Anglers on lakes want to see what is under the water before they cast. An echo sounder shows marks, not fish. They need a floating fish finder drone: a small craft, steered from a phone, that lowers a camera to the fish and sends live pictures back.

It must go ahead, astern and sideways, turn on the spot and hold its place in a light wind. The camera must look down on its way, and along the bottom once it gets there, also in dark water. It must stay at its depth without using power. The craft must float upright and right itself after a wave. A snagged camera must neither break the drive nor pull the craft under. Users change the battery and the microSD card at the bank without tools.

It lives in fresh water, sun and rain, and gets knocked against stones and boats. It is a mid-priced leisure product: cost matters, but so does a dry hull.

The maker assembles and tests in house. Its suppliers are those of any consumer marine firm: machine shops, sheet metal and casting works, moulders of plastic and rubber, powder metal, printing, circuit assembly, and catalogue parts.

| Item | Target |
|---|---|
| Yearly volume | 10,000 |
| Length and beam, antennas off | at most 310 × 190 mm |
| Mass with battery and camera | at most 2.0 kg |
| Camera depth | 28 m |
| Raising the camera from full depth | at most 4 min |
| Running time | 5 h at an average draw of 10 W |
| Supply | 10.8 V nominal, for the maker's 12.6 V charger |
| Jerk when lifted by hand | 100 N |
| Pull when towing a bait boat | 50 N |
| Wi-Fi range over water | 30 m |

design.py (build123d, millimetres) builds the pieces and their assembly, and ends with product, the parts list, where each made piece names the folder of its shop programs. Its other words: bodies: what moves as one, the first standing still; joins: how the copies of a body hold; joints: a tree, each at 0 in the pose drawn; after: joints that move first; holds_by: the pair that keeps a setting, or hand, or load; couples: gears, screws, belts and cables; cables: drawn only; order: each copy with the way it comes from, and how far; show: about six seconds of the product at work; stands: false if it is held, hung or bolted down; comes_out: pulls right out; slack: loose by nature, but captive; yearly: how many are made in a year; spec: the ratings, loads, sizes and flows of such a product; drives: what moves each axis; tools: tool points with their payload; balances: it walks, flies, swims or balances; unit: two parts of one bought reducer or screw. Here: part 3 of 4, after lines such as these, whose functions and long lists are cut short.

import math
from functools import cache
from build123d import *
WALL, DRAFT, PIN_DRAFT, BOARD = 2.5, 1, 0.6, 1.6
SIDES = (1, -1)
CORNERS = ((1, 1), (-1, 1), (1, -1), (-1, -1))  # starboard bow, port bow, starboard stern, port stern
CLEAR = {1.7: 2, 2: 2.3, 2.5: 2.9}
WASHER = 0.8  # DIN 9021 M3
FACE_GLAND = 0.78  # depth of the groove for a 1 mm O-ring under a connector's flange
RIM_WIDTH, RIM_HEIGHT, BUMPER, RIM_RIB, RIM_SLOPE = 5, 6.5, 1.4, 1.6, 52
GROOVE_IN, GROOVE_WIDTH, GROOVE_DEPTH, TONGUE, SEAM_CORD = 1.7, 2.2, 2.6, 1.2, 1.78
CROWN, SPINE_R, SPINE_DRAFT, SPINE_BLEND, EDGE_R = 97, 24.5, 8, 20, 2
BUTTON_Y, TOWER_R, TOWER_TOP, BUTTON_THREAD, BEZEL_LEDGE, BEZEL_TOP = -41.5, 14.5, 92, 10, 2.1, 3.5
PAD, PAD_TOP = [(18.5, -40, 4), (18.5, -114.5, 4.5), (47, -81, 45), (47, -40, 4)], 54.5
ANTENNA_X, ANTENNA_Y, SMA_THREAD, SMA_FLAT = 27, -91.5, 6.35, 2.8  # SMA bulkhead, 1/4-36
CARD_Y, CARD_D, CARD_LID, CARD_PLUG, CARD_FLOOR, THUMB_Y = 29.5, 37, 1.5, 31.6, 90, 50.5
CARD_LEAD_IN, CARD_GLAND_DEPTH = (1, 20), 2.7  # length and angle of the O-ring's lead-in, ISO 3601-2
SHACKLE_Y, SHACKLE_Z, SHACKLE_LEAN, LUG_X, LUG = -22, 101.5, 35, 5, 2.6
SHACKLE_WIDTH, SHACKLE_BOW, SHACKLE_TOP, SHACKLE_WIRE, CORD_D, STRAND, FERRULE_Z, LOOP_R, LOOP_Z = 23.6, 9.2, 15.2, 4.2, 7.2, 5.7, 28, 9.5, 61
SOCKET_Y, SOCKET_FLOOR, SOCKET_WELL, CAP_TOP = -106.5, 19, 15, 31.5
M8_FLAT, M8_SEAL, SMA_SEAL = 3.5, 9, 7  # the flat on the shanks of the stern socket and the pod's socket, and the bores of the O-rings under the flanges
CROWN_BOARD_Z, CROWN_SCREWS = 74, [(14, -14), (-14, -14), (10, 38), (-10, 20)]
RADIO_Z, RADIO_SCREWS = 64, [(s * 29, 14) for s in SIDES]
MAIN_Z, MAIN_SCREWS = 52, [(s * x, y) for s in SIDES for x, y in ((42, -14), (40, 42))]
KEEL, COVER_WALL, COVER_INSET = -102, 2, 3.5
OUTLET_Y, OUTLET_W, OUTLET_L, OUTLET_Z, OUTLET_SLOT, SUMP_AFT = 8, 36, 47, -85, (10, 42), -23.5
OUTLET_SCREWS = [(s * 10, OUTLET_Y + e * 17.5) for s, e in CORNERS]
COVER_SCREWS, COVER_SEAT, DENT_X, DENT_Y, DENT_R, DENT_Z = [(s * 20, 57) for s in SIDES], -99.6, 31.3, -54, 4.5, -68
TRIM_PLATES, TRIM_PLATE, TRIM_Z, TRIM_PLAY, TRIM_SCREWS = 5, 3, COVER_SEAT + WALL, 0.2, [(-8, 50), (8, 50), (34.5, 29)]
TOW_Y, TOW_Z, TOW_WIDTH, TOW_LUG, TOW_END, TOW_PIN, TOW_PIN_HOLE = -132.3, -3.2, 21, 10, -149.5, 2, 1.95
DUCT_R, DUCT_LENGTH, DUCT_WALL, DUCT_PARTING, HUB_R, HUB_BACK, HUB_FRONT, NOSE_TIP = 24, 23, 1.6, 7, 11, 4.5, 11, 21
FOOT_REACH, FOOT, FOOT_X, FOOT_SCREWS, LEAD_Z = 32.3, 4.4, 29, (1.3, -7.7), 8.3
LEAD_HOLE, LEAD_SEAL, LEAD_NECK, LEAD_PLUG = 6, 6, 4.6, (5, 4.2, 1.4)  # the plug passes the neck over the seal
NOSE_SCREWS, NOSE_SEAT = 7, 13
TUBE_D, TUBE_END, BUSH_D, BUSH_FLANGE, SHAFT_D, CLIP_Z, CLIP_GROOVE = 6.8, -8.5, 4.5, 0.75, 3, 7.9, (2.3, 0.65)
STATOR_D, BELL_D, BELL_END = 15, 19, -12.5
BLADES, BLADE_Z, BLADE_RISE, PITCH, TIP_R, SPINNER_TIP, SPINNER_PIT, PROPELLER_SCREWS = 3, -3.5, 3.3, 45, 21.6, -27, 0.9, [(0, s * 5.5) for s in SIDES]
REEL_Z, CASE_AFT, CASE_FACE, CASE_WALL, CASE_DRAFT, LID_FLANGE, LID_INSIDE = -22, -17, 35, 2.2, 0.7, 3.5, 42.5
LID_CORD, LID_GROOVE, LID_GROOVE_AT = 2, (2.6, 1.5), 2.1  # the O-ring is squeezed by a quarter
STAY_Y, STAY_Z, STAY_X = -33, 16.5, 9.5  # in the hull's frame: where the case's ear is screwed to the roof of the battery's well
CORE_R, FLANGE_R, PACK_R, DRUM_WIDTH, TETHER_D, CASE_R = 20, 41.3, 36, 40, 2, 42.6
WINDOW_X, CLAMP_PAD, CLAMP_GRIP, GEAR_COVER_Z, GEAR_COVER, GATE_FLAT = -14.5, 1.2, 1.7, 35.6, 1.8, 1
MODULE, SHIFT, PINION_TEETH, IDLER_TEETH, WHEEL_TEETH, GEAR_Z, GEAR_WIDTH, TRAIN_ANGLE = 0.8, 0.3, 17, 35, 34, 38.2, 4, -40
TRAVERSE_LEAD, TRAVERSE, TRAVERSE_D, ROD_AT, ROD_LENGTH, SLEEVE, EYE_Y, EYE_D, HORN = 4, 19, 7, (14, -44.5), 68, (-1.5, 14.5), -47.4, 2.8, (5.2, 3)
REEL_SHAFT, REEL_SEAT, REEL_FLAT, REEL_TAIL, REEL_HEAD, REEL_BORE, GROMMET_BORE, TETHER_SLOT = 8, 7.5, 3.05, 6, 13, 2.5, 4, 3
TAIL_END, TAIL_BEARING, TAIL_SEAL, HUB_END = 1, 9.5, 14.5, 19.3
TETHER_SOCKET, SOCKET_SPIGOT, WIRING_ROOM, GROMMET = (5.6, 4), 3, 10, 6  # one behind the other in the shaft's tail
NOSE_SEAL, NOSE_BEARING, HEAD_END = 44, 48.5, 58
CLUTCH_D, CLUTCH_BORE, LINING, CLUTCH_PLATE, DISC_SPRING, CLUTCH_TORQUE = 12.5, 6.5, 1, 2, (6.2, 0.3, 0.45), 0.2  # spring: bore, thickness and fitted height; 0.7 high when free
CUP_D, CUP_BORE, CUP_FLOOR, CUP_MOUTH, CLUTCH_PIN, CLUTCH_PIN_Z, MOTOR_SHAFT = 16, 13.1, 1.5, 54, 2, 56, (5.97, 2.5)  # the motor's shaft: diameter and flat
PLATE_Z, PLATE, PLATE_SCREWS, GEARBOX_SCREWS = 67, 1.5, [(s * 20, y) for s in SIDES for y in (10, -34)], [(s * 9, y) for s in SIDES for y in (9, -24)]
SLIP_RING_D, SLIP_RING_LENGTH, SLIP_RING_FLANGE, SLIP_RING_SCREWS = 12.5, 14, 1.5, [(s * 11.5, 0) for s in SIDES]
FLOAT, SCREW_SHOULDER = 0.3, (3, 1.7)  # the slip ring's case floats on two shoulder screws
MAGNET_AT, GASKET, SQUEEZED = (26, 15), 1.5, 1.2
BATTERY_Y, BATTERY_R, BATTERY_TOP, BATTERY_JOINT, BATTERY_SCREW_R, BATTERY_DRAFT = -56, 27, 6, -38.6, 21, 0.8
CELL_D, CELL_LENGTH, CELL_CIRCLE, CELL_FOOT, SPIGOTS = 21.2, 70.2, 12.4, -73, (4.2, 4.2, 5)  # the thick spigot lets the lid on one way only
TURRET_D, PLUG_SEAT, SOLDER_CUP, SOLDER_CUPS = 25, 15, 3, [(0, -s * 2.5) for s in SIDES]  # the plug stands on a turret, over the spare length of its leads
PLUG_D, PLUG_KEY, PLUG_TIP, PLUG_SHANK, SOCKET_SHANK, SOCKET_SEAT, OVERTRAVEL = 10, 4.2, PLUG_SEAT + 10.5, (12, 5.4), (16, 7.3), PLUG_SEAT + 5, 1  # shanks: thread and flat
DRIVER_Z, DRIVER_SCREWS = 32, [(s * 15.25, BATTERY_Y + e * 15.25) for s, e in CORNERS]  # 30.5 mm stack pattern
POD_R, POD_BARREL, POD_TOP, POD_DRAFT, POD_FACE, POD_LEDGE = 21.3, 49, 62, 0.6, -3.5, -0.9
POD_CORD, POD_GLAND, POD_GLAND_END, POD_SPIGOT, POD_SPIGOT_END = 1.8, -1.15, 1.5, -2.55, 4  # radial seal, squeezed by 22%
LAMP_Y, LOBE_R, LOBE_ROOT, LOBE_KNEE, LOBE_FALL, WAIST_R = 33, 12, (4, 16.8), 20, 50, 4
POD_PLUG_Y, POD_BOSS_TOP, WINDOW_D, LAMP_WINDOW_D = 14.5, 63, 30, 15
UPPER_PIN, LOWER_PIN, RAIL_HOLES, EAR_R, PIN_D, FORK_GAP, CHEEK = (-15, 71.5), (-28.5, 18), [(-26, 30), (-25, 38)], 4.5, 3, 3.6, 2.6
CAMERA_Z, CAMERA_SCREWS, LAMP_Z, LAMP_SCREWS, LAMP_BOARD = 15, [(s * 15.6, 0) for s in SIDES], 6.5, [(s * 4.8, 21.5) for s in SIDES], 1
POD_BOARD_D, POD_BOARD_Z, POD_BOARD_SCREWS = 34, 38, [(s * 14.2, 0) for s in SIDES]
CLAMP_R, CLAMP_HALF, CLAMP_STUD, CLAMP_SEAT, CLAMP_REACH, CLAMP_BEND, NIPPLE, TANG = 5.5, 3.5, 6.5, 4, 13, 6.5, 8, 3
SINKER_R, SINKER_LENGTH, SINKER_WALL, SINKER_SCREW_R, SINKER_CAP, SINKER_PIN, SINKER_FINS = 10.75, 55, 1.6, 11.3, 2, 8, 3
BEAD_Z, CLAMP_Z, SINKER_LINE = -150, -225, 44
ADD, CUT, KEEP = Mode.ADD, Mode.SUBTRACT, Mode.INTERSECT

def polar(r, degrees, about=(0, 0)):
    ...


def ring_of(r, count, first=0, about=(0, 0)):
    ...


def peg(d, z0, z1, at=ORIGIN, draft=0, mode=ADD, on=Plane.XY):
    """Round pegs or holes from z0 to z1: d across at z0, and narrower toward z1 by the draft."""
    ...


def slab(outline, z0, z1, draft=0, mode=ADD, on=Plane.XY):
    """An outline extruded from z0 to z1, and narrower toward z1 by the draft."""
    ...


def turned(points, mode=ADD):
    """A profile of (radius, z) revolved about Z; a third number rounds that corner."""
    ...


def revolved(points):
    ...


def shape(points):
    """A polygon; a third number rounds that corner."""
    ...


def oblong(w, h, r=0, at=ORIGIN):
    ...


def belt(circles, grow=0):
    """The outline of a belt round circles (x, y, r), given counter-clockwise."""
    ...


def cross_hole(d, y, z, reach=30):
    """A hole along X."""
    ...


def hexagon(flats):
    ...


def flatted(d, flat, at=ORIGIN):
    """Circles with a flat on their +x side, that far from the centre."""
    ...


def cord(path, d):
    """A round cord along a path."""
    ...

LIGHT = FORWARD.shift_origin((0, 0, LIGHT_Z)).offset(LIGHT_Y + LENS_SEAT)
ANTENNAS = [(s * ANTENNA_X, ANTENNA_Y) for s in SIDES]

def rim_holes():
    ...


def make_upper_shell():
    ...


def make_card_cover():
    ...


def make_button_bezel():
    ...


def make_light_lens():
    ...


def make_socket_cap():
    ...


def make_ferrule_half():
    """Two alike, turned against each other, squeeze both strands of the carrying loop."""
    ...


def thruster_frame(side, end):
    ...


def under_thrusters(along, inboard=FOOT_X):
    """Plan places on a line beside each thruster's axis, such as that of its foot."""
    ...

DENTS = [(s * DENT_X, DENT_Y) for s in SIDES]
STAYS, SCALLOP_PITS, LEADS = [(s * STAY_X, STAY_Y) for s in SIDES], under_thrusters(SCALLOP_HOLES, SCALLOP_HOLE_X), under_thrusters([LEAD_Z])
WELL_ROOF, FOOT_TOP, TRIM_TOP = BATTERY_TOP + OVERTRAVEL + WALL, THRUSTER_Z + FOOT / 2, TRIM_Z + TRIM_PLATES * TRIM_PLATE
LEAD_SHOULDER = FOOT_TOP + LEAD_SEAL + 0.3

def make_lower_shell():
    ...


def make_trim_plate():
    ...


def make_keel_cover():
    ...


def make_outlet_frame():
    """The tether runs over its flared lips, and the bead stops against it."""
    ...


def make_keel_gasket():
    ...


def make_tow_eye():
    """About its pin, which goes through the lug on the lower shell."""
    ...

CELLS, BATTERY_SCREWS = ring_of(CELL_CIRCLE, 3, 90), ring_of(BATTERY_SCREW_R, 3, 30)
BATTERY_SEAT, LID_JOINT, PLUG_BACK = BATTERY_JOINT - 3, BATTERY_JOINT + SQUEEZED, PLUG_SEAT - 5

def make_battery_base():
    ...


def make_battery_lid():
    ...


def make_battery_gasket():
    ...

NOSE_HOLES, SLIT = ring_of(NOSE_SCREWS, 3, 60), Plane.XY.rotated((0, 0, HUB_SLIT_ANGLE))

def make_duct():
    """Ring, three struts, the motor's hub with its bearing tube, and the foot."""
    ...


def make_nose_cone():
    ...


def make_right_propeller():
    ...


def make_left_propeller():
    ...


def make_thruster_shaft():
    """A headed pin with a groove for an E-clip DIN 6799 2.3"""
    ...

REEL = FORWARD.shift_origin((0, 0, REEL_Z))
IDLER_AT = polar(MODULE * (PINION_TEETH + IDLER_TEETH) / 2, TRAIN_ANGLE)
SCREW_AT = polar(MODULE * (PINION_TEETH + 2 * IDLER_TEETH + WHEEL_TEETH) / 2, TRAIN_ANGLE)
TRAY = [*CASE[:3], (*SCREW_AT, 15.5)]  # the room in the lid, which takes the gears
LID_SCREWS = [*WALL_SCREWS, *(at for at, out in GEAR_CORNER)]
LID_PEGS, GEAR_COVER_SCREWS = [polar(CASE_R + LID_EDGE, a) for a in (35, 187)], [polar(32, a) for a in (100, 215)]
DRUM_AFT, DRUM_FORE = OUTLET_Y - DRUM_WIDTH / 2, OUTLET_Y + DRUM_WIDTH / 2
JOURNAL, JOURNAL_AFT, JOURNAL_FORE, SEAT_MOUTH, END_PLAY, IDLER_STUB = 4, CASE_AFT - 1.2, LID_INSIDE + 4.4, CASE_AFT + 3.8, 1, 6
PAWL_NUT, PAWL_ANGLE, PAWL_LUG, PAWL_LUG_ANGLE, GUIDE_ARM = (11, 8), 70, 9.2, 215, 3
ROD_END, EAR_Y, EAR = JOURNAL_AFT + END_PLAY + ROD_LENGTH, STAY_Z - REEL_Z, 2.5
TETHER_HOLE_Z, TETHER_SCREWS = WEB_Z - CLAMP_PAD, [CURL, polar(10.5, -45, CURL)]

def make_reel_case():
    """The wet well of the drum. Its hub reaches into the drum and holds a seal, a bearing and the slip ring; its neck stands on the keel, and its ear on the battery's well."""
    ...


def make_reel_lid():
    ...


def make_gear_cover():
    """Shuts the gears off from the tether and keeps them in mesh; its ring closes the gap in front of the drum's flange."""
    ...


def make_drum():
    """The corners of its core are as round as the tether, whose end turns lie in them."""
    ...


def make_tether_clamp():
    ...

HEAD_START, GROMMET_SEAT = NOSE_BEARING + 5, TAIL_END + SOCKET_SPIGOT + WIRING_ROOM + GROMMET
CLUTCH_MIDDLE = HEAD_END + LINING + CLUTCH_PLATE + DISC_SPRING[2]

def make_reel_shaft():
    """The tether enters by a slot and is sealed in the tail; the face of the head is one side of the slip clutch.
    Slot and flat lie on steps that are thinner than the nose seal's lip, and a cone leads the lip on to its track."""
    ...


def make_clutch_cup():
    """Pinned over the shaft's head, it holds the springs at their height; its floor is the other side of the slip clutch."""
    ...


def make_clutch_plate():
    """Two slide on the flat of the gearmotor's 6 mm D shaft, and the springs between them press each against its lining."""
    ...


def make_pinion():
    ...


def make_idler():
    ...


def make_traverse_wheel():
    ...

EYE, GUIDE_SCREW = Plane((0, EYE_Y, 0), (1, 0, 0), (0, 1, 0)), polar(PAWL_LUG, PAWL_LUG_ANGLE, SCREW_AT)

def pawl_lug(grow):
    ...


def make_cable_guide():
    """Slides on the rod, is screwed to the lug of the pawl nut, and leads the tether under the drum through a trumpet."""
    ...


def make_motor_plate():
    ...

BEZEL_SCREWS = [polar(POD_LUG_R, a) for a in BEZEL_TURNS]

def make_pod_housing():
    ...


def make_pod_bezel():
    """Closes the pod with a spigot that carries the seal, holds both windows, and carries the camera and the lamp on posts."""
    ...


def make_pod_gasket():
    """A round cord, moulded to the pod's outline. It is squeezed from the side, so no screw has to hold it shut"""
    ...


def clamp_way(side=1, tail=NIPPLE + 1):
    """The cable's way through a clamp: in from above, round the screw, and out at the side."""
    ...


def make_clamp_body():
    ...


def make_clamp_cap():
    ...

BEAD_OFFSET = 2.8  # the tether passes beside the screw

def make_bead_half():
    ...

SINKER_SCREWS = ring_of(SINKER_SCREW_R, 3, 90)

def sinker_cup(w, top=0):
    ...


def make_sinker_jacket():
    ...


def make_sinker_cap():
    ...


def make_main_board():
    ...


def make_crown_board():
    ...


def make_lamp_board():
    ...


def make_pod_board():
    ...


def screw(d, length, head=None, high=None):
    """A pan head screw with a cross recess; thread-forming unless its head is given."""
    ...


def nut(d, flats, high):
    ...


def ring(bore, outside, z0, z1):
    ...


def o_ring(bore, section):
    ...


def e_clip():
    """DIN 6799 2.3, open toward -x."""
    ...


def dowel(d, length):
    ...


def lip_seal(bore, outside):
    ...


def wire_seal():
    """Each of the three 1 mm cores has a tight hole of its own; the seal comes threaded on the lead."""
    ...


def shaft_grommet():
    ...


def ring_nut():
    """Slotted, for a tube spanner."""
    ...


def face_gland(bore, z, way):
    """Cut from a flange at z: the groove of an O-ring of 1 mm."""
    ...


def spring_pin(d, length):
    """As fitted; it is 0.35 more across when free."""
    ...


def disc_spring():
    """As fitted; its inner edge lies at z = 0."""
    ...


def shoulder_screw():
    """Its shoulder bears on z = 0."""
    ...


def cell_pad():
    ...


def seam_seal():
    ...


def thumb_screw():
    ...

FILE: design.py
def button_body():
    head = BEZEL_LEDGE + 0.4
    return revolved([(4.2, BEZEL_TOP), (5.9, BEZEL_TOP, 0.3), (5.9, head), (BUTTON_THREAD / 2, head), (BUTTON_THREAD / 2, -11), (4, -11), (4, -15), (0, -15), (0, -2.2), (4.2, -2.2)])


def button_cap():
    return revolved([(0, BEZEL_TOP + 0.2), (4.15, BEZEL_TOP + 0.2, 0.4), (4.15, -1), (0, -1)])


def lamp_5mm():
    with BuildPart() as p:
        turned([(0, 8.6), (2.5, 8.6, 2.4), (2.5, 1), (2.9, 1), (2.9, 0), (0, 0)])
        slab(oblong(3, 0.5), -4, 0)
    return p.part


def antenna():
    return revolved([(0, 155), (3.1, 155, 3), (3.1, 111), (6.2, 78, 60), (6.2, 12), (7.3, 12), (9.75, 9, 2), (9.75, 0), (5.5, 0), (5.5, 2.6), (SMA_THREAD / 2, 2.6), (SMA_THREAD / 2, 9), (0, 9)])


def antenna_socket():
    """Its flange lies under the pad with an O-ring in its face, and a nut on top."""
    with BuildPart() as p:
        slab(flatted(SMA_THREAD, SMA_FLAT), -WALL, 8.5)
        peg(SMA_SEAL + 3.2, -WALL - 1.5, -WALL)
        slab(hexagon(8), -WALL - 3.5, -WALL - 1.5)
        peg(3, -WALL - 8, -WALL - 3.5)
        face_gland(SMA_SEAL, -WALL, -1)
    return p.part


def stern_socket():
    """Its flange lies on the floor of the well with an O-ring in its face, and a nut under it."""
    with BuildPart() as p:
        turned([(0, 5), (3, 5), (3, 9.5), (4, 9.5), (4, 2), (6.5, 2), (6.5, 0), (0, 0)])
        slab(flatted(8, M8_FLAT), -9, 0)
        peg(1, 5, 9, ring_of(1.7, 4))
        face_gland(M8_SEAL, 0, 1)
    return p.part


SHACKLE_JAW = LUG_X + LUG / 2 + 0.3


def shackle():
    """About its pin; z runs up through the bow."""
    straight = SHACKLE_TOP - SHACKLE_BOW
    with BuildLine(Plane.XZ) as bow:
        Line((SHACKLE_BOW, 2), (SHACKLE_BOW, straight))
        ThreePointArc((SHACKLE_BOW, straight), (0, SHACKLE_TOP), (-SHACKLE_BOW, straight))
        Line((-SHACKLE_BOW, straight), (-SHACKLE_BOW, 2))
    with BuildPart() as p:
        add(cord(Wire(bow.edges()), SHACKLE_WIRE))
        for s in SIDES:
            peg(7.6, s * SHACKLE_JAW, s * SHACKLE_WIDTH / 2, on=Plane.YZ)
        cross_hole(2.5, 0, 0)
        peg(PIN_D + 0.1, 0, SHACKLE_WIDTH, mode=CUT, on=Plane.YZ)
    return p.part


def shackle_pin():
    """A slotted shoulder screw, tightened against the shackle's far eye."""
    r, tip, head = PIN_D / 2, -SHACKLE_WIDTH / 2, SHACKLE_WIDTH / 2 + 0.2
    with BuildPart() as p:
        turned([(0, tip), (1, tip), (1.25, tip + 0.25), (1.25, -SHACKLE_JAW), (r, -SHACKLE_JAW), (r, head), (2.6, head), (2.6, head + 1.4, 0.5), (0, head + 1.4)])
        slab(oblong(6, 0.7), head + 0.7, head + 1.4, mode=CUT)
    return p.part


def carrying_loop():
    waist = FERRULE_Z + 8
    with BuildLine(Plane.YZ) as way:
        ThreePointArc((-STRAND, SHACKLE_TOP), (0, SHACKLE_TOP - STRAND), (STRAND, SHACKLE_TOP))
        for s in SIDES:
            Line((s * STRAND, SHACKLE_TOP), (s * STRAND, waist))
            Spline((s * STRAND, waist), (s * LOOP_R, LOOP_Z), tangents=((0, 1), (0, 1)))
        ThreePointArc((-LOOP_R, LOOP_Z), (0, LOOP_Z + LOOP_R), (LOOP_R, LOOP_Z))
    return cord(Wire(way.edges()), CORD_D)


def module(width, length, holes, d, thick, parts):
    """A bought circuit module: its board, and its larger parts as (width, length, x, y, height)."""
    with BuildPart() as p:
        slab(oblong(width, length, 2), 0, thick)
        add([Pos(x, y, high / 2 + thick * (high > 0)) * Box(w, l, abs(high), mode=Mode.PRIVATE) for w, l, x, y, high in parts])
        peg(d, 0, thick, holes, mode=CUT)
    return p.part


def radio_module():
    return module(66, 30, [(x, 0) for x, y in RADIO_SCREWS], 2.2, 1, [(40, 20, 0, 2, -3), (16, 4, 0, -12, -2.5), (3, 3, 24, -11, -1.5), (3, 3, -24, -11, -1.5)])


LEAD_SOCKETS = [Location((s * 15.5, e * 6, BOARD + 1.3), 90 - 90 * s) for s, e in CORNERS]


def lead_plug(less=0):
    """Along x from its tip; a rib on top keys it."""
    long, wide, high = LEAD_PLUG
    with BuildPart() as p:
        slab(oblong(wide - less, high - less), 0, long, on=Plane.YZ)
        slab(oblong(0.8, 0.6, at=[(0, high / 2)]), 0, long, on=Plane.YZ)
    return p.part


def motor_driver():
    holes = [(x, y - BATTERY_Y) for x, y in DRIVER_SCREWS]
    with BuildPart() as p:
        add(module(38, 38, holes, 3, BOARD, [*((3.3, 3.3, s * x, e * y, 1) for s, e in CORNERS for x in (3, 7.5) for y in (3, 7.5, 12)), (10, 4, 0, 16.5, 3), *((5, 5.6, s * 16.5, e * 6, 2.9) for s, e in CORNERS)]))
        add([at * lead_plug(0.03) for at in LEAD_SOCKETS], mode=CUT)
    return p.part


def battery_plug():
    """Its flange lies on the lid and a nut under it; flats key it to the lid and to the socket."""
    flange = PLUG_SEAT + 1.5
    with BuildPart() as p:
        turned([(0, flange), (PLUG_D / 2, flange), (PLUG_D / 2, PLUG_TIP - 1.2), (PLUG_D / 2 - 1.2, PLUG_TIP), (0, PLUG_TIP)])
        slab(flatted(PLUG_D + 1, PLUG_KEY), flange, PLUG_TIP, mode=KEEP)
        peg(PLUG_SHANK[0] + 5, PLUG_SEAT, flange)
        slab(flatted(*PLUG_SHANK), PLUG_BACK, PLUG_SEAT)
        peg(2.4, PLUG_BACK - SOLDER_CUP, PLUG_BACK, SOLDER_CUPS)
        face_gland(PLUG_SHANK[0] + 1, PLUG_SEAT, 1)
    return p.part


def battery_socket():
    """Its flange lies under the roof and a nut on top. It is deeper than the plug can reach."""
    mouth, floor = SOCKET_SEAT - 1.5, PLUG_TIP + OVERTRAVEL + 0.5
    with BuildPart() as p:
        peg(SOCKET_SHANK[0] + 5, mouth, SOCKET_SEAT)
        slab(flatted(*SOCKET_SHANK), SOCKET_SEAT, SOCKET_SEAT + 6)
        peg(14, SOCKET_SEAT + 6, floor + 3.5)
        face_gland(SOCKET_SHANK[0] + 1, SOCKET_SEAT, -1)
        slab(flatted(PLUG_D + 0.04, PLUG_KEY + 0.15), mouth, floor, mode=CUT)
        peg(PLUG_D + 1.2, mouth, mouth + 1.5, draft=45, mode=CUT)
    return p.part


def protection_board():
    with BuildPart() as p:
        peg(19.6, 0, 1.8)
        slab(oblong(4, 3, at=ring_of(6.5, 4, 45)), 1.8, 3.2)
    return p.part


def stator():
    """Nine wound teeth in resin."""
    with BuildPart() as p:
        peg(9.4, -6, 2.6)
        add(ring(STATOR_D - 1.4, STATOR_D, -6, 1))
        for k in range(9):
            tooth = Plane.XY.rotated((0, 0, 40 * k))
            slab(oblong(3, 2.9, 0.6, [(5.4, 0)]), -7.5, 2.4, on=tooth)
            slab(oblong(2, 0.8, at=[(STATOR_D / 2, 0)]), -6, 1, mode=CUT, on=tooth.rotated((0, 0, 20)))
        peg(TUBE_D + 0.05, -8, 3, mode=CUT)
    return p.part


def rotor():
    """A steel bell with twelve magnets."""
    floor, bore = TUBE_END - BUSH_FLANGE - 0.15, STATOR_D + 0.6
    with BuildPart() as p:
        turned([(SHAFT_D / 2 - 0.015, BELL_END), (BELL_D / 2, BELL_END), (BELL_D / 2, 2.2), (bore / 2 + 1, 2.2), (bore / 2 + 1, 1.2), (bore / 2, 1.2), (bore / 2, -6.2), (bore / 2 + 1, -6.2),
                (bore / 2 + 1, floor), (SHAFT_D / 2 - 0.015, floor)])
        for k in range(6):
            slab(oblong(bore + 1.8, 0.7), -6.2, 1.2, mode=CUT, on=Plane.XY.rotated((0, 0, 30 * k)))
        peg(2, BELL_END, floor, PROPELLER_SCREWS, mode=CUT)
    return p.part


def bush():
    """As sold; the press closes its bore to 3.06."""
    bore = SHAFT_D / 2 + 0.05
    return revolved([(bore, -3), (BUSH_D / 2 - 0.2, -3), (BUSH_D / 2 + 0.02, -2.7), (BUSH_D / 2 + 0.02, 0), (3.25, 0), (3.25, BUSH_FLANGE), (bore, BUSH_FLANGE)])


MOTOR_FACE = PLATE_Z + PLATE
MOTOR_AXIS = MOTOR_FACE + 12.4


def gearmotor_case():
    with BuildPart() as p:
        slab(oblong(32, 46, 3, [(0, -8)]), MOTOR_FACE, MOTOR_FACE + 21.5)
        peg(8, PLATE_Z, MOTOR_FACE)
        peg(24.4, 31, 60, [(0, MOTOR_AXIS)], on=Plane.XZ)
        for d, near, far in ((7, 60, 62), (20, 62, 63.2), (13, 63.2, 66.5)):  # the encoder on its tail
            peg(d, near, far, [(0, MOTOR_AXIS)], on=Plane.XZ)
        peg(6.05, PLATE_Z, MOTOR_FACE + 12, mode=CUT)
        peg(3, MOTOR_FACE, MOTOR_FACE + 6, GEARBOX_SCREWS, mode=CUT)
    return p.part


def gearmotor_shaft():
    tip = HEAD_END + 0.5
    with BuildPart() as p:
        add(Pos(0, 0, tip) * dowel(MOTOR_SHAFT[0], MOTOR_FACE + 11.9 - tip))
        slab(oblong(2, 8, at=[(MOTOR_SHAFT[1] + 1, 0)]), tip, PLATE_Z - 0.5, mode=CUT)
    return p.part


def slip_ring_case():
    """It rides on its rotor; two shoulder screws in wide holes only keep it from turning and from backing off."""
    back = CASE_AFT - WALL
    with BuildPart() as p:
        slab(belt([(*SLIP_RING_SCREWS[0], 3.2), (0, 0.1, 8.5), (*SLIP_RING_SCREWS[1], 3.2), (0, -0.1, 8.5)]), back - SLIP_RING_FLANGE, back)
        peg(SLIP_RING_D, back, back + SLIP_RING_LENGTH)
        peg(5.06, back + 4, TAIL_END, mode=CUT)
        peg(SCREW_SHOULDER[0] + 2 * FLOAT, back - 2, back, SLIP_RING_SCREWS, mode=CUT)
    return p.part


SOCKET_FACE, CONTACTS = TAIL_END - TETHER_SOCKET[1], ring_of(1.1, 4, 45)


def slip_ring_rotor():
    """The shroud of its plug slides on to the shaft's tail and carries the slip ring. A pointed key in it finds the socket's keyway before the pins meet, and takes the torque."""
    root, floor, mouth, bore = CASE_AFT - WALL + SLIP_RING_LENGTH + 0.5, SOCKET_FACE - 0.3, TAIL_END + 4.5, REEL_TAIL / 2 + 0.02
    with BuildPart() as p:
        turned([(0, CASE_AFT + 1.6), (2.5, CASE_AFT + 1.6), (2.5, root), (4.2, root), (4.2, mouth), (bore + 0.7, mouth), (bore, mouth - 0.7), (bore, floor), (0, floor)])
        slab(shape([(-0.5, floor), (0.5, floor), (0.5, TAIL_END - 0.9), (0, TAIL_END - 0.3), (-0.5, TAIL_END - 0.9)]), 2.1, bore + 0.5, on=Plane.YZ)
        peg(0.52, floor, SOCKET_FACE + 1.5, CONTACTS)
    return p.part


def tether_socket():
    """Its knurled spigot is pressed into the shaft's tail up to its head, whose keyway opens in a funnel."""
    with BuildPart() as p:
        add([Pos(0, 0, SOCKET_FACE) * dowel(*TETHER_SOCKET), Pos(0, 0, TAIL_END - 1) * dowel(GROMMET_BORE + 0.05, SOCKET_SPIGOT + 1)])
        slab(shape([(-2.2, SOCKET_FACE), (2.2, SOCKET_FACE), (0.55, SOCKET_FACE + 2), (0.55, TAIL_END - 0.1), (-0.55, TAIL_END - 0.1), (-0.55, SOCKET_FACE + 2)]), 1.9, 3, mode=CUT, on=Plane.YZ)
        peg(0.5, SOCKET_FACE, SOCKET_FACE + 2.5, CONTACTS, mode=CUT)
    return p.part


def pawl_groove(hand, deep):
    """One groove of the traverse screw over the whole stroke, in half turns."""
    r, first, start = TRAVERSE_D / 2, OUTLET_Y - TRAVERSE + (PAWL_NUT[1] - GUIDE_ARM) / 2, PAWL_ANGLE - TRAIN_ANGLE + 360 * TRAVERSE / TRAVERSE_LEAD
    section = Plane.XZ * shape([(r + deep / 2, -0.6), (r + deep / 2, 0.6), (r - deep, 0.45), (r - deep, -0.45)])
    half = Solid.sweep(section.face(), Wire([Edge.make_helix(TRAVERSE_LEAD, TRAVERSE_LEAD / 2, r, lefthand=hand < 0)]), is_frenet=True)
    return [Location((0, 0, first + k * TRAVERSE_LEAD / 2), start + 180 * k) * half for k in range(4 * TRAVERSE // TRAVERSE_LEAD)]


def traverse_screw():
    """Two grooves of opposite hand cross each other, and meet at both ends of the stroke."""
    j, r, aft, fore = JOURNAL / 2, TRAVERSE_D / 2, JOURNAL_AFT + END_PLAY - 0.2, JOURNAL_FORE - END_PLAY
    with BuildPart() as p:
        turned([(0, aft), (j - 0.5, aft), (j, aft + 0.5), (j, SEAT_MOUTH + 0.2), (r - 0.5, SEAT_MOUTH + 0.2), (r, SEAT_MOUTH + 0.7), (r, GEAR_Z - 0.3), (r - 0.3, GEAR_Z), (j, GEAR_Z), (j, fore - 0.5), (j - 0.5, fore), (0, fore)])
        slab(flatted(JOURNAL + 1, 2.1), GEAR_Z, GEAR_Z + GEAR_WIDTH)
        add(pawl_groove(1, 0.9), mode=CUT)
        add(pawl_groove(-1, 1), mode=CUT)
    return p.part


def pawl_nut():
    """The pawl swivels in a radial turret under a slotted cap, and so changes groove at each end; a tapped lug takes the guide."""
    (d, long), aft = PAWL_NUT, -GUIDE_ARM / 2
    turret = Plane((0, 0, aft + long / 2), (0, 0, 1), polar(1, PAWL_ANGLE))
    with BuildPart() as p:
        peg(d, aft, aft + long)
        peg(6, 0, 10, on=turret)
        peg(5, 10, 11.5, on=turret)
        slab(oblong(6, 0.8), 10.7, 11.5, mode=CUT, on=turret)
        slab(pawl_lug(0), -aft, aft + long)
        peg(2, -aft, aft + long, [polar(PAWL_LUG, PAWL_LUG_ANGLE)], mode=CUT)
        peg(TRAVERSE_D + 0.1, aft, aft + long, mode=CUT)
    return p.part


def wound_tether():
    turns, crest = round(DRUM_WIDTH / TETHER_D), PACK_R - 0.6
    with BuildPart() as p:
        with BuildSketch(Plane.XZ):
            with BuildLine():
                FilletPolyline((crest, DRUM_AFT), (CORE_R, DRUM_AFT), (CORE_R, DRUM_FORE), (crest, DRUM_FORE), radius=TETHER_D / 2)
                for z in (DRUM_AFT + k * TETHER_D for k in range(turns)):
                    ThreePointArc((crest, z), (PACK_R, z + TETHER_D / 2), (crest, z + TETHER_D))
            make_face()
        revolve()
    return p.part


def hall_switch():
    with BuildPart() as p:
        slab(oblong(4.1, 3), -1.5, 0)
        slab(oblong(3.6, 5, at=[(0, 4)]), -1.2, 0)
    return p.part


def camera_module():
    """Sensor board with ears, an encoder board behind it, and an M12 x 0.5 lens."""
    with BuildPart() as p:
        peg(27, 0, 1.2)
        slab(belt([(*at, 2) for at in CAMERA_SCREWS]), 0, 1.2)
        peg(CLEAR[1.7], 0, 1.2, CAMERA_SCREWS, mode=CUT)
        slab(oblong(15, 15, 2), -4, 0)
        turned([(0, -4), (6, -4), (6, -10), (8.5, -11), (8.5, -13.5), (6.5, -13.5), (0, -15.5, 0)])
        slab(oblong(14, 4, at=[(0, s * 8) for s in SIDES]), 1.2, 6)
        peg(26, 6, 7.2)
        slab(oblong(11, 11), 7.2, 8.6)
    return p.part


def depth_sensor():
    return revolved([(0, -5), (3, -5), (3, 0), (4.8, 0), (4.8, 0.9, 0.5), (1, 0.9), (1, 0.3), (0, 0.3)])


def pod_socket():
    """A flat on its shank takes the torque of the plug's nut."""
    with BuildPart() as p:
        turned([(0, 0), (6.5, 0), (6.5, 1.5), (5, 1.5), (5, 8.5), (0, 8.5)])
        slab(flatted(8, M8_FLAT), -6, 0)
        face_gland(M8_SEAL, 0, 1)
    return p.part


def pod_plug():
    """A hexagon coupling nut, and behind it the fluted nut of its gland."""
    with BuildPart() as p:
        turned([(5, 2), (6.4, 2), (7.5, 2.6), (7.5, 11.5), (5.5, 13), (4.5, 13), (4.5, 22, 0.8), (0, 22), (0, 8.5), (5, 8.5)])
        slab(hexagon(13), 2, 22, mode=KEEP)
        peg(1.6, 15, 22, ring_of(5, 8, 22.5), mode=CUT)
    return p.part


FORK = FORK_GAP / 2 + CHEEK


def clevis_pin():
    """Its head bears on z = 0."""
    r, groove = PIN_D / 2, 2 * FORK + 0.2
    return revolved([(0, -1.2), (3.6, -1.2, 0.5), (3.6, 0), (r, 0), (r, groove), (1.15, groove), (1.15, groove + 0.65), (r, groove + 0.65), (r, groove + 1.8), (r - 0.3, groove + 2.1), (0, groove + 2.1)])


def release_pin():
    """A sprung ball near its tip keeps it in the fork."""
    r, tip = PIN_D / 2, 2 * FORK + 4
    with BuildPart() as p:
        turned([(0, -7.5), (2.8, -7.5, 0.6), (2.8, 0), (r, 0), (r, tip - 0.6), (r - 0.5, tip), (0, tip)])
        add(Location((0, 0, -5), (25, 0, 0)) * Pos(0, 0, -10) * Rot(90, 0, 0) * o_ring(18.8, 1.2))
        with Locations((0, r - 0.35, 2 * FORK + 0.9)):
            Sphere(0.75)
    return p.part


def sinker_line():
    """From the sinker's clamp up to the pod's, with a tail out of each."""
    edges = [*clamp_way(-1, 22).edges(), *(Location((0, SINKER_LINE, 0), 180) * e for e in clamp_way(1, 22).edges()), Edge.make_line((0, NIPPLE + 1), (0, SINKER_LINE - NIPPLE - 1))]
    return cord(Wire(edges), TETHER_D)


def sinker_core():
    return sinker_cup(SINKER_WALL + 0.15, -2.1)


# ---------------------------------------------------------------- where everything stands

POD_AT = (0, OUTLET_Y - UPPER_PIN[0], CLAMP_Z - CLAMP_REACH - UPPER_PIN[1])
LOW_PIN_AT = (0, POD_AT[1] + LOWER_PIN[0], POD_AT[2] + LOWER_PIN[1])
SINKER_CLAMP_AT = (0, LOW_PIN_AT[1], LOW_PIN_AT[2] - CLAMP_REACH - SINKER_LINE)
SINKER_AT = (0, LOW_PIN_AT[1], SINKER_CLAMP_AT[2] - CLAMP_REACH - SINKER_PIN)
SEAM_Z = SINKER_LENGTH + SINKER_FINS - SINKER_AT[2]

HULL = Pos(0, 0, SEAM_Z)
FLIP, ACROSS = Rot(180, 0, 0), Plane.YZ.location
THRUSTERS = [HULL * thruster_frame(*c).location for c in CORNERS]
WINCH, BATTERY, POD, SINKER = HULL * REEL.location, HULL * Pos(0, BATTERY_Y, 0), HULL * Pos(POD_AT), HULL * Pos(SINKER_AT)
CLUTCH_SIDES = [WINCH * Pos(0, 0, CLUTCH_MIDDLE) * turn for turn in (Rot(0, 0, 0), FLIP)]
BAIL = HULL * Location((0, SHACKLE_Y, SHACKLE_Z), (-SHACKLE_LEAN, 0, 0))
FERRULES = [BAIL * Pos(0, 0, FERRULE_Z) * ACROSS * turn for turn in (Rot(0, 0, 0), FLIP)]
BEAD = HULL * Location((0, OUTLET_Y - BEAD_OFFSET, BEAD_Z)) * ACROSS
CLAMPS = [HULL * Pos(0, OUTLET_Y, CLAMP_Z) * ACROSS, HULL * Pos(LOW_PIN_AT) * Pos(0, 0, -CLAMP_REACH) * ACROSS * Rot(0, 0, 180), HULL * Pos(SINKER_CLAMP_AT) * ACROSS * Rot(0, 180, 0)]
CLEVIS_PINS = [HULL * Pos(LOW_PIN_AT) * ACROSS * Pos(0, 0, -FORK), SINKER * Pos(0, 0, SINKER_PIN) * ACROSS * Pos(0, 0, -FORK)]
MAIN = HULL * Location((0, 0, MAIN_Z + BOARD), (0, 180, 0))  # its parts hang below it
LAMP, POD_BOARD = (POD * Location((0, 0, z), (0, 180, 0)) for z in (LAMP_Z + LAMP_BOARD, POD_BOARD_Z))

# Where the leads meet the boards, in each board's own frame
MAIN_PLUGS = {"battery": (-29, -12), "driver power": (12, -12), "driver signal": (28, -13), "button": (-40, 0), "stern socket": (-40, 14), "tether": (-40, 29),
              "hall": (40, 0), "crown": (40, 21), "reel motor": (-26, 42), "light": (-13, 42), "radio": (14, 42)}
CROWN_PLUG, LAMP_PADS, POD_PLUGS = (-13.5, 1), (0, 20.2), {"tether": (4.6, 10.2), "sensor": (-4.2, 11), "camera": (0, -12.4)}


def spots(frame, places, z, turn=Location()):
    return [frame * Pos(x, y, z) * turn for x, y in places]


if __name__ == "__main__":
    tap_17x6, tap_17x8, tap_2x6, tap_2x8, tap_2x13 = (screw(*s) for s in ((1.7, 6), (1.7, 8), (2, 6), (2, 8), (2, 13)))
    tap_25x8, tap_25x12, m2x5, m2x10, m3x6 = screw(2.5, 8), screw(2.5, 12), screw(2, 5, 4, 1.6), screw(2, 10, 4, 1.6), screw(3, 6, 5.6, 2.4)
    duct, nose_cone, shaft, right_propeller, left_propeller = make_duct(), make_nose_cone(), make_thruster_shaft(), make_right_propeller(), make_left_propeller()
    clamp_body, clamp_cap, bead_half, ferrule_half = make_clamp_body(), make_clamp_cap(), make_bead_half(), make_ferrule_half()
    wound_stator, bell, plain_bush, clip, pin, m2_nut = stator(), rotor(), bush(), e_clip(), clevis_pin(), nut(2, 4, 1.6)
    whip, sma, sma_nut, cell, lead_seal = antenna(), antenna_socket(), nut(SMA_THREAD, 8, 2), dowel(CELL_D, CELL_LENGTH), wire_seal()
    trim_plate, washer, tap_3x12, pad, thruster_plug = make_trim_plate(), ring(3.2, 9, 0, WASHER), screw(3, 12), cell_pad(), lead_plug()
    sma_seal, lining, clutch_plate, clutch_spring, float_screw = o_ring(SMA_SEAL, 1), ring(CLUTCH_BORE, CLUTCH_D, 0, LINING), make_clutch_plate(), disc_spring(), shoulder_screw()
    sunk = (SQUEEZED - GASKET) / 2
    assembly = Compound(children=[
        HULL * make_lower_shell(),  # Lower shell-1
        HULL * make_upper_shell(),  # Upper shell-1
        HULL * Pos(0, 0, -(GROOVE_DEPTH + TONGUE) / 2) * seam_seal(),  # Seam seal-1
        *[at * tap_2x13 for at in spots(HULL, rim_holes(), -RIM_HEIGHT, FLIP)],  # Rim screw
        *[HULL * Pos(0, 0, TRIM_Z + k * TRIM_PLATE) * trim_plate for k in range(TRIM_PLATES)],  # Trim plate
        *[at * washer for at in spots(HULL, TRIM_SCREWS, TRIM_TOP)],  # Trim washer
        *[at * tap_3x12 for at in spots(HULL, TRIM_SCREWS, TRIM_TOP + WASHER)],  # Trim screw
        HULL * make_keel_cover(),  # Keel cover-1
        *[at * tap_25x8 for at in spots(HULL, COVER_SCREWS, COVER_SEAT - COVER_WALL, FLIP) + spots(HULL, DENTS, DENT_Z, FLIP)],  # Cover screw
        HULL * Pos(0, OUTLET_Y, OUTLET_Z) * make_outlet_frame(),  # Outlet frame-1
        HULL * Pos(0, OUTLET_Y, OUTLET_Z + WALL + sunk) * make_keel_gasket(),  # Keel gasket-1
        *[at * tap_25x12 for at in spots(HULL, OUTLET_SCREWS, OUTLET_Z - WALL, FLIP)],  # Outlet screw

        HULL * Pos(0, TOW_Y, TOW_Z) * make_tow_eye(),  # Tow eye-1
        HULL * Pos(-10, TOW_Y, TOW_Z) * ACROSS * spring_pin(TOW_PIN, 20),  # Tow pin-1
        HULL * Pos(0, CARD_Y, CROWN - CARD_LID) * make_card_cover(),  # Card cover-1
        HULL * Pos(0, CARD_Y, CROWN - CARD_LID - CARD_GLAND_DEPTH + 0.8) * o_ring(31, 1.5),  # Card seal-1
        HULL * Pos(0, THUMB_Y, CROWN - CARD_LID) * ring(2, 3, -4, 0),  # Insert-1
        HULL * Pos(0, THUMB_Y, CROWN) * thumb_screw(),  # Thumb screw-1
        HULL * Pos(0, BUTTON_Y, TOWER_TOP) * make_button_bezel(),  # Button bezel-1
        HULL * Pos(0, BUTTON_Y, TOWER_TOP + 0.575) * o_ring(10, 1.5),  # Button seal-1
        HULL * Pos(0, BUTTON_Y, TOWER_TOP + BEZEL_LEDGE - 0.05) * ring(BUTTON_THREAD, 12, 0, 0.5),  # Switch gasket-1
        HULL * Pos(0, BUTTON_Y, TOWER_TOP) * button_body(),  # Power switch-1
        HULL * Pos(0, BUTTON_Y, TOWER_TOP) * button_cap(),  # Power button-1
        HULL * Pos(0, BUTTON_Y, TOWER_TOP - WALL - 5) * nut(BUTTON_THREAD, 16, 5),  # Switch nut-1
        HULL * LIGHT.location * make_light_lens(),  # Light lens-1
        HULL * LIGHT.location * Pos(0, 0, -8.8) * lamp_5mm(),  # Bow LED-1
        *[at * sma for at in spots(HULL, ANTENNAS, PAD_TOP)],  # Antenna socket
        *[at * sma_seal for at in spots(HULL, ANTENNAS, PAD_TOP - WALL - FACE_GLAND / 2)],  # Antenna seal
        *[at * sma_nut for at in spots(HULL, ANTENNAS, PAD_TOP)],  # Antenna nut
        *[at * whip for at in spots(HULL, ANTENNAS, PAD_TOP)],  # Antenna
        HULL * Pos(0, SOCKET_Y, SOCKET_FLOOR) * stern_socket(),  # Stern socket-1
        HULL * Pos(0, SOCKET_Y, SOCKET_FLOOR + FACE_GLAND / 2) * o_ring(M8_SEAL, 1),  # Stern socket seal-1
        HULL * Pos(0, SOCKET_Y, SOCKET_FLOOR - WALL - 4) * nut(8, 13, 4),  # Socket nut-1
        HULL * Pos(0, SOCKET_Y, 0) * make_socket_cap(),  # Socket cap-1
        BAIL * shackle(),  # Shackle-1
        BAIL * ACROSS * shackle_pin(),  # Shackle pin-1
        BAIL * carrying_loop(),  # Carrying loop-1
        *[at * ferrule_half for at in FERRULES],  # Ferrule half
        *[at * Pos(0, 2.7, 3.2) * tap_2x8 for at in FERRULES],  # Ferrule screw
        MAIN * make_main_board(),  # Main board-1
        HULL * Pos(0, 0, CROWN_BOARD_Z) * make_crown_board(),  # Crown board-1
        HULL * Pos(0, RADIO_SCREWS[0][1], RADIO_Z) * radio_module(),  # Radio module-1
        *[at * tap_2x6 for at in spots(HULL, CROWN_SCREWS, CROWN_BOARD_Z, FLIP) + spots(HULL, RADIO_SCREWS, RADIO_Z, FLIP) + spots(HULL, MAIN_SCREWS, MAIN_Z, FLIP)],  # Board screw
        BATTERY * Pos(0, 0, DRIVER_Z) * motor_driver(),  # Motor driver-1
        *[at * tap_25x8 for at in spots(HULL, DRIVER_SCREWS, DRIVER_Z + BOARD)],  # Driver screw
        *[BATTERY * Pos(0, 0, DRIVER_Z) * at * thruster_plug for at in LEAD_SOCKETS],  # Thruster plug
        BATTERY * battery_socket(),  # Battery socket-1
        BATTERY * Pos(0, 0, SOCKET_SEAT - FACE_GLAND / 2) * o_ring(SOCKET_SHANK[0] + 1, 1),  # Battery socket seal-1
        BATTERY * Pos(0, 0, SOCKET_SEAT + WALL) * nut(SOCKET_SHANK[0], 19, 3),  # Battery socket nut-1
        BATTERY * make_battery_base(),  # Battery base-1
        BATTERY * make_battery_lid(),  # Battery lid-1
        BATTERY * Pos(0, 0, BATTERY_JOINT + sunk) * make_battery_gasket(),  # Battery gasket-1
        *[at * cell for at in spots(BATTERY, CELLS, CELL_FOOT)],  # Cell
        *[BATTERY * Location((0, 0, CELL_FOOT), 120 * k) * pad for k in range(3)],  # Cell pad
        BATTERY * Pos(0, 0, CELL_FOOT + CELL_LENGTH) * protection_board(),  # Protection board-1
        BATTERY * battery_plug(),  # Battery plug-1
        BATTERY * Pos(0, 0, PLUG_SEAT + FACE_GLAND / 2) * o_ring(PLUG_SHANK[0] + 1, 1),  # Battery plug seal-1
        BATTERY * Pos(0, 0, PLUG_SEAT - WALL - 2.2) * nut(PLUG_SHANK[0], 14, 2.2),  # Battery plug nut-1
        *[at * tap_25x12 for at in spots(BATTERY, BATTERY_SCREWS, BATTERY_SEAT, FLIP)],  # Battery screw
        *[at * duct for at in THRUSTERS],  # Duct
        *[at * Location((0, 0, z), turn) * plain_bush for at in THRUSTERS for z, turn in ((DUCT_PARTING, (0, 0, 0)), (TUBE_END, (180, 0, 0)))],  # Bush
        *[at * wound_stator for at in THRUSTERS],  # Stator
        *[at * bell for at in THRUSTERS],  # Rotor
        *[at * shaft for at in THRUSTERS],  # Thruster shaft
        *[at * Pos(0, 0, CLIP_Z + 0.02) * clip for at in THRUSTERS],  # Shaft clip
        *[THRUSTERS[k] * right_propeller for k in (0, 3)],  # Right propeller
        *[THRUSTERS[k] * left_propeller for k in (1, 2)],  # Left propeller
        *[place * m2x5 for at in THRUSTERS for place in spots(at, PROPELLER_SCREWS, BELL_END - 2, FLIP)],  # Propeller screw
        *[at * nose_cone for at in THRUSTERS],  # Nose cone
        *[place * tap_17x6 for at in THRUSTERS for place in spots(at, NOSE_HOLES, NOSE_SEAT)],  # Nose screw
        *[at * tap_25x12 for at in spots(HULL, under_thrusters(FOOT_SCREWS), FOOT_TOP - FOOT, FLIP)],  # Foot screw
        *[at * lead_seal for at in spots(HULL, LEADS, LEAD_SHOULDER - LEAD_SEAL)],  # Lead seal
        WINCH * make_reel_case(),  # Reel case-1
        WINCH * make_reel_lid(),  # Reel lid-1
        WINCH * Pos(0, 0, CASE_FACE + LID_GROOVE[1] / 2) * cord(belt(TRAY, LID_GROOVE_AT).wire(), LID_CORD),  # Reel gasket-1
        *[at * tap_2x8 for at in spots(WINCH, LID_SCREWS, CASE_FACE + LID_FLANGE)],  # Lid screw
        *[at * tap_25x8 for at in spots(HULL, STAYS, STAY_Z + EAR)],  # Stay screw
        WINCH * make_drum(),  # Drum-1
        WINCH * make_tether_clamp(),  # Tether clamp-1
        *[at * tap_2x8 for at in spots(WINCH, TETHER_SCREWS, TETHER_HOLE_Z - 3, FLIP)],  # Tether screw
        WINCH * wound_tether(),  # Wound tether-1
        WINCH * Pos(*MAGNET_AT, DRUM_AFT - WALL - 1.3) * dowel(4, 2),  # Drum magnet-1
        WINCH * Pos(*MAGNET_AT, CASE_AFT - WALL) * hall_switch(),  # Hall switch-1
        WINCH * make_reel_shaft(),  # Reel shaft-1
        WINCH * Pos(0, 0, GROMMET_SEAT - GROMMET) * shaft_grommet(),  # Shaft grommet-1
        WINCH * tether_socket(),  # Tether socket-1
        WINCH * Pos(0, 0, NOSE_SEAL + 4) * FLIP * lip_seal(REEL_SHAFT, 14),  # Nose seal-1
        WINCH * Pos(0, 0, NOSE_BEARING) * ring(10.7, 16, 0, 5),  # Nose bearing outer-1
        WINCH * Pos(0, 0, NOSE_BEARING) * ring(REEL_SHAFT, 10.6, 0, 5),  # Nose bearing inner-1
        WINCH * Pos(0, 0, TAIL_SEAL) * lip_seal(REEL_TAIL, 14),  # Tail seal-1
        WINCH * Pos(0, 0, TAIL_BEARING) * ring(8.3, 13, 0, 5),  # Tail bearing outer-1
        WINCH * Pos(0, 0, TAIL_BEARING) * ring(REEL_TAIL, 8.2, 0, 5),  # Tail bearing inner-1
        WINCH * slip_ring_case(),  # Slip ring case-1
        WINCH * slip_ring_rotor(),  # Slip ring rotor-1
        *[at * float_screw for at in spots(WINCH, SLIP_RING_SCREWS, CASE_AFT - WALL, FLIP)],  # Slip ring screw
        WINCH * Pos(0, 0, GEAR_Z) * make_pinion(),  # Pinion-1
        WINCH * Location((*IDLER_AT, GEAR_Z), TRAIN_ANGLE) * make_idler(),  # Idler-1
        WINCH * make_gear_cover(),  # Gear cover-1
        *[at * tap_2x6 for at in spots(WINCH, GEAR_COVER_SCREWS, GEAR_COVER_Z, FLIP)],  # Gear cover screw
        WINCH * Pos(*IDLER_AT, GEAR_COVER_Z) * FLIP * tap_2x6,  # Idler screw-1
        WINCH * Location((*SCREW_AT, GEAR_Z), TRAIN_ANGLE) * make_traverse_wheel(),  # Traverse wheel-1
        WINCH * Location((*SCREW_AT, 0), TRAIN_ANGLE) * traverse_screw(),  # Traverse screw-1
        WINCH * Pos(*SCREW_AT, OUTLET_Y) * pawl_nut(),  # Pawl nut-1
        WINCH * Pos(*GUIDE_SCREW, OUTLET_Y - GUIDE_ARM / 2) * FLIP * screw(2, 8, 4, 1.6),  # Guide screw-1
        WINCH * Pos(0, 0, OUTLET_Y) * make_cable_guide(),  # Cable guide-1
        WINCH * Pos(*ROD_AT, ROD_END - ROD_LENGTH) * dowel(JOURNAL, ROD_LENGTH),  # Guide rod-1
        WINCH * Pos(0, 0, PLATE_Z) * make_motor_plate(),  # Motor plate-1
        WINCH * gearmotor_case(),  # Gearmotor-1
        WINCH * gearmotor_shaft(),  # Gearmotor shaft-1
        *[at * m3x6 for at in spots(WINCH, GEARBOX_SCREWS, PLATE_Z, FLIP)],  # Gearbox screw
        *[at * tap_25x8 for at in spots(WINCH, PLATE_SCREWS, MOTOR_FACE)],  # Plate screw
        WINCH * make_clutch_cup(),  # Clutch cup-1
        WINCH * Pos(-CUP_D / 2, 0, CLUTCH_PIN_Z) * ACROSS * spring_pin(CLUTCH_PIN, CUP_D),  # Clutch pin-1
        *[at * clutch_spring for at in CLUTCH_SIDES],  # Clutch spring
        *[at * Pos(0, 0, DISC_SPRING[2]) * clutch_plate for at in CLUTCH_SIDES],  # Clutch plate
        *[at * Pos(0, 0, DISC_SPRING[2] + CLUTCH_PLATE) * lining for at in CLUTCH_SIDES],  # Clutch lining
        *[BEAD * turn * bead_half for turn in (Rot(0, 0, 0), FLIP)],  # Bead half
        *[at * clamp_body for at in CLAMPS],  # Clamp body
        *[at * Rot(0, 180, 0) * clamp_cap for at in CLAMPS],  # Clamp cap
        *[at * Pos(0, 0, CLAMP_SEAT) * m2x10 for at in [*CLAMPS, BEAD]],  # Clamp screw
        *[at * Pos(0, 0, -CLAMP_SEAT - 1.6) * m2_nut for at in [*CLAMPS, BEAD]],  # Clamp nut
        POD * make_pod_housing(),  # Pod housing-1
        POD * make_pod_bezel(),  # Pod bezel-1
        POD * Pos(0, 0, POD_GLAND_END - POD_CORD / 2 - 0.1) * make_pod_gasket(),  # Pod gasket-1
        *[at * tap_17x8 for at in spots(POD, BEZEL_SCREWS, POD_FACE, FLIP)],  # Bezel screw
        POD * Pos(0, 0, POD_FACE) * dowel(WINDOW_D, 2),  # Camera window-1
        POD * Pos(0, LAMP_Y, 1) * dowel(LAMP_WINDOW_D, 1.5),  # Lamp window-1
        POD * Pos(0, 0, CAMERA_Z) * camera_module(),  # Camera-1
        LAMP * make_lamp_board(),  # Lamp board-1
        POD_BOARD * make_pod_board(),  # Pod board-1
        *[at * tap_17x6 for at in spots(POD, CAMERA_SCREWS, CAMERA_Z + 1.2) + spots(POD, LAMP_SCREWS, LAMP_Z + LAMP_BOARD) + spots(POD_BOARD, POD_BOARD_SCREWS, LAMP_BOARD)],  # Pod screw
        POD * Pos(0, -0.5, POD_TOP + 0.4) * depth_sensor(),  # Depth sensor-1
        POD * Pos(0, POD_PLUG_Y, POD_BOSS_TOP) * pod_socket(),  # Pod socket-1
        POD * Pos(0, POD_PLUG_Y, POD_BOSS_TOP + FACE_GLAND / 2) * o_ring(M8_SEAL, 1),  # Pod socket seal-1
        POD * Pos(0, POD_PLUG_Y, POD_BOSS_TOP - WALL) * ring_nut(),  # Pod socket nut-1
        POD * Pos(0, POD_PLUG_Y, POD_BOSS_TOP) * pod_plug(),  # Tether plug-1
        POD * Pos(-FORK, *UPPER_PIN) * ACROSS * release_pin(),  # Release pin-1
        *[at * pin for at in CLEVIS_PINS],  # Clevis pin
        *[at * Pos(0, 0, 2 * FORK + 0.22) * clip for at in CLEVIS_PINS],  # Pin clip
        HULL * Pos(SINKER_CLAMP_AT) * ACROSS * sinker_line(),  # Sinker line-1
        SINKER * make_sinker_jacket(),  # Sinker jacket-1
        SINKER * sinker_core(),  # Sinker core-1
        SINKER * make_sinker_cap(),  # Sinker cap-1
        *[at * tap_17x6 for at in spots(SINKER, SINKER_SCREWS, SINKER_CAP)],  # Sinker screw
    ])


# ---------------------------------------------------------------- the product


def point(frame, x=0, y=0, z=0):
    return [round(v, 3) for v in (frame * Pos(x, y, z)).position]


def way(frame, x=0, y=0, z=0):
    return [round(v, 5) for v in (frame * Pos(x, y, z)).position - frame.position]


def named(piece, *numbers):
    return [f"{piece}-{n}" for n in numbers]


def every(piece, count, first=1):
    return named(piece, *range(first, first + count))


def made(name, material, finish, **more):
    return {name: {"folder": name.lower().replace(" ", "_"), "material": material, "finish": finish, **more}}


def bought(name, what, finish, material=None, grams=None, **more):
    return {name: {"bought": what, "finish": finish, **({"material": material} if material else {}), **({"grams": grams} if grams else {}), **more}}


def thread(male, d, pitch, z0, z1, at=(0, 0)):
    return {"male": male, "d": d, "pitch": pitch, "from": [*at, z0], "to": [*at, z1]}


def put(copies, come=None, travel=None, **more):
    return {"put": [copies] if isinstance(copies, str) else copies, **({"from": list(come), "travel": travel} if come else {}), **more}


def lead(d, finish, *stops):
    """A cable through (body, point, direction) stops."""
    return {"d": d, "finish": finish, "through": [list(stop) for stop in stops]}


def bundle(d, colours, *stops):
    """Single cores that run side by side through the stops."""
    cores, across = [[] for _ in colours], Vector(3, 5, 8)
    for body, at, to in stops:
        across = (across - Vector(to) * across.dot(Vector(to))).normalized()
        for core, (u, v) in zip(cores, ring_of(d / 2 / math.sin(math.pi / len(cores)), len(cores))):
            core.append((body, [round(c, 3) for c in Vector(at) + across * u + Vector(to).cross(across) * v], to))
    return [lead(d, f"{colour} plastic", *core) for colour, core in zip(colours, cores)]


def run(frame, *stops, body="hull"):
    """Stops of a cable on one body: each a point and a direction in that frame."""
    return [(body, point(frame, *at), way(frame, *Vector(to).normalized())) for at, to in stops]


def from_main(plug):
    return run(MAIN, ((*MAIN_PLUGS[plug], BOARD), UP), ((*MAIN_PLUGS[plug], BOARD + 8), UP))


UP, DOWN, FORE, AFT, STARBOARD, PORT = (0, 0, 1), (0, 0, -1), (0, 1, 0), (0, -1, 0), (1, 0, 0), (-1, 0, 0)
YELLOW, BLACK, GREY, STEEL, RUBBER = "#f7d618 plastic", "#202123 plastic", "#3a3c3f plastic", "stainless steel", "black rubber"
A4, SINTERED = "stainless steel 316", "sintered stainless steel"
TETHER_RANGE, PAYOUT = [BEAD_Z + CLAMP_R - OUTLET_Z + WALL + 1, 28000], math.radians(PACK_R + TETHER_D / 2)  # from the bead at the outlet; mm a degree
TETHER_FALL = 32  # degrees under the level, from the full drum to the guide
JACKET_END = GROMMET_SEAT - GROMMET - 2
PAIR, TRIPLE = ("red", "black"), ("red", "black", "white")
STATIONS = ["starboard bow", "port bow", "starboard stern", "port stern"]
PROPELLERS = ["Right propeller-1", "Left propeller-1", "Left propeller-2", "Right propeller-2"]
# The machine screws carry a locking patch, which their names leave out
STANDARD = {"Rim screw": "TAPPING 2x13", "Cover screw": "TAPPING 2.5x8", "Outlet screw": "TAPPING 2.5x12", "Ferrule screw": "TAPPING 2x8", "Board screw": "TAPPING 2x6",
            "Driver screw": "TAPPING 2.5x8", "Battery screw": "TAPPING 2.5x12", "Nose screw": "TAPPING 1.7x6", "Foot screw": "TAPPING 2.5x12", "Lid screw": "TAPPING 2x8",
            "Idler screw": "TAPPING 2x6", "Plate screw": "TAPPING 2.5x8", "Bezel screw": "TAPPING 1.7x8", "Pod screw": "TAPPING 1.7x6",
            "Sinker screw": "TAPPING 1.7x6", "Propeller screw": "ISO7045 M2x5", "Clamp screw": "ISO7045 M2x10", "Gearbox screw": "ISO7045 M3x6", "Clutch pin": "slotted spring pin ISO 8752, 2 x 16",
            "Clamp nut": "ISO4032 M2", "Switch nut": "ISO4035 M10x0.75", "Socket nut": "ISO4035 M8x1", "Shaft clip": "DIN6799 2.3",
            "Pin clip": "DIN6799 2.3", "Tow pin": "slotted spring pin ISO 8752, 2 x 20", "Guide rod": "ground shaft 4 x 68", "Nose bearing outer": "BEARING 688", "Nose bearing inner": "BEARING 688",
            "Tail bearing outer": "BEARING 686", "Tail bearing inner": "BEARING 686", "Trim screw": "TAPPING 3x12", "Trim washer": "large washer DIN 9021 M3",
            "Stay screw": "TAPPING 2.5x8", "Tether screw": "TAPPING 2x8", "Gear cover screw": "TAPPING 2x6", "Guide screw": "ISO7045 M2x8"}
SWITCH = "sealed latching push button switch, 10 mm, 24 V 1 A, with light ring"
# At 3000 rpm and 0.02 N m the thruster's motor takes 1.15 A and 9.9 V; its peak takes 2.3 A
MOTOR = "flooded brushless outer-rotor motor kit 1507, 550 rpm/V, 3.8 ohm, 12 V 15 W"
GEARMOTOR = "DC motor 370 with a self-locking worm gear of 100:1 and a two-channel Hall encoder of 11 pulses, 12 V 6 W, 60 rpm, 0.4 N m"
SLIP_RING = "capsule slip ring 12.5 x 14 for 100 Mbit Ethernet, 4 circuits of 1 A, with a shrouded, keyed plug on its rotor"
LEVEL_WIND = "self-reversing lead screw 7 x 4 with crossed grooves and a nut with swivelling pawl, 38 mm stroke, stainless"


def thruster_steps(k):
    n, nose, tail = k + 1, way(THRUSTERS[k], z=1), way(THRUSTERS[k], z=-1)
    return [{"group": f"rotor {n}", "steps": [put(f"Rotor-{n}"), put(f"Thruster shaft-{n}", tail, 26)]},
            {"group": f"thruster {n}", "steps": [
                put(f"Duct-{n}"), put(f"Bush-{2 * n - 1}", nose, 12), put(f"Bush-{2 * n}", tail, 12), put(f"Stator-{n}", tail, 18), put(f"@rotor {n}", tail, 26),
                put(f"Shaft clip-{n}", path=[way(THRUSTERS[k], x=4.2), way(THRUSTERS[k], z=10)]), put(f"Nose cone-{n}", nose, 10), put(every("Nose screw", 3, 3 * n - 2), nose, 16),
                put(PROPELLERS[k], tail, 22), put(every("Propeller screw", 2, 2 * n - 1), tail, 20), put(f"Lead seal-{n}", UP, 8)]}]


def clamp_steps(n, frame):
    out, back = way(frame, z=1), way(frame, z=-1)
    return [put(f"Clamp cap-{n}" if n < 4 else "Bead half-2", out, 8), put(f"Clamp nut-{n}", back, 6), put(f"Clamp screw-{n}", out, 16)]
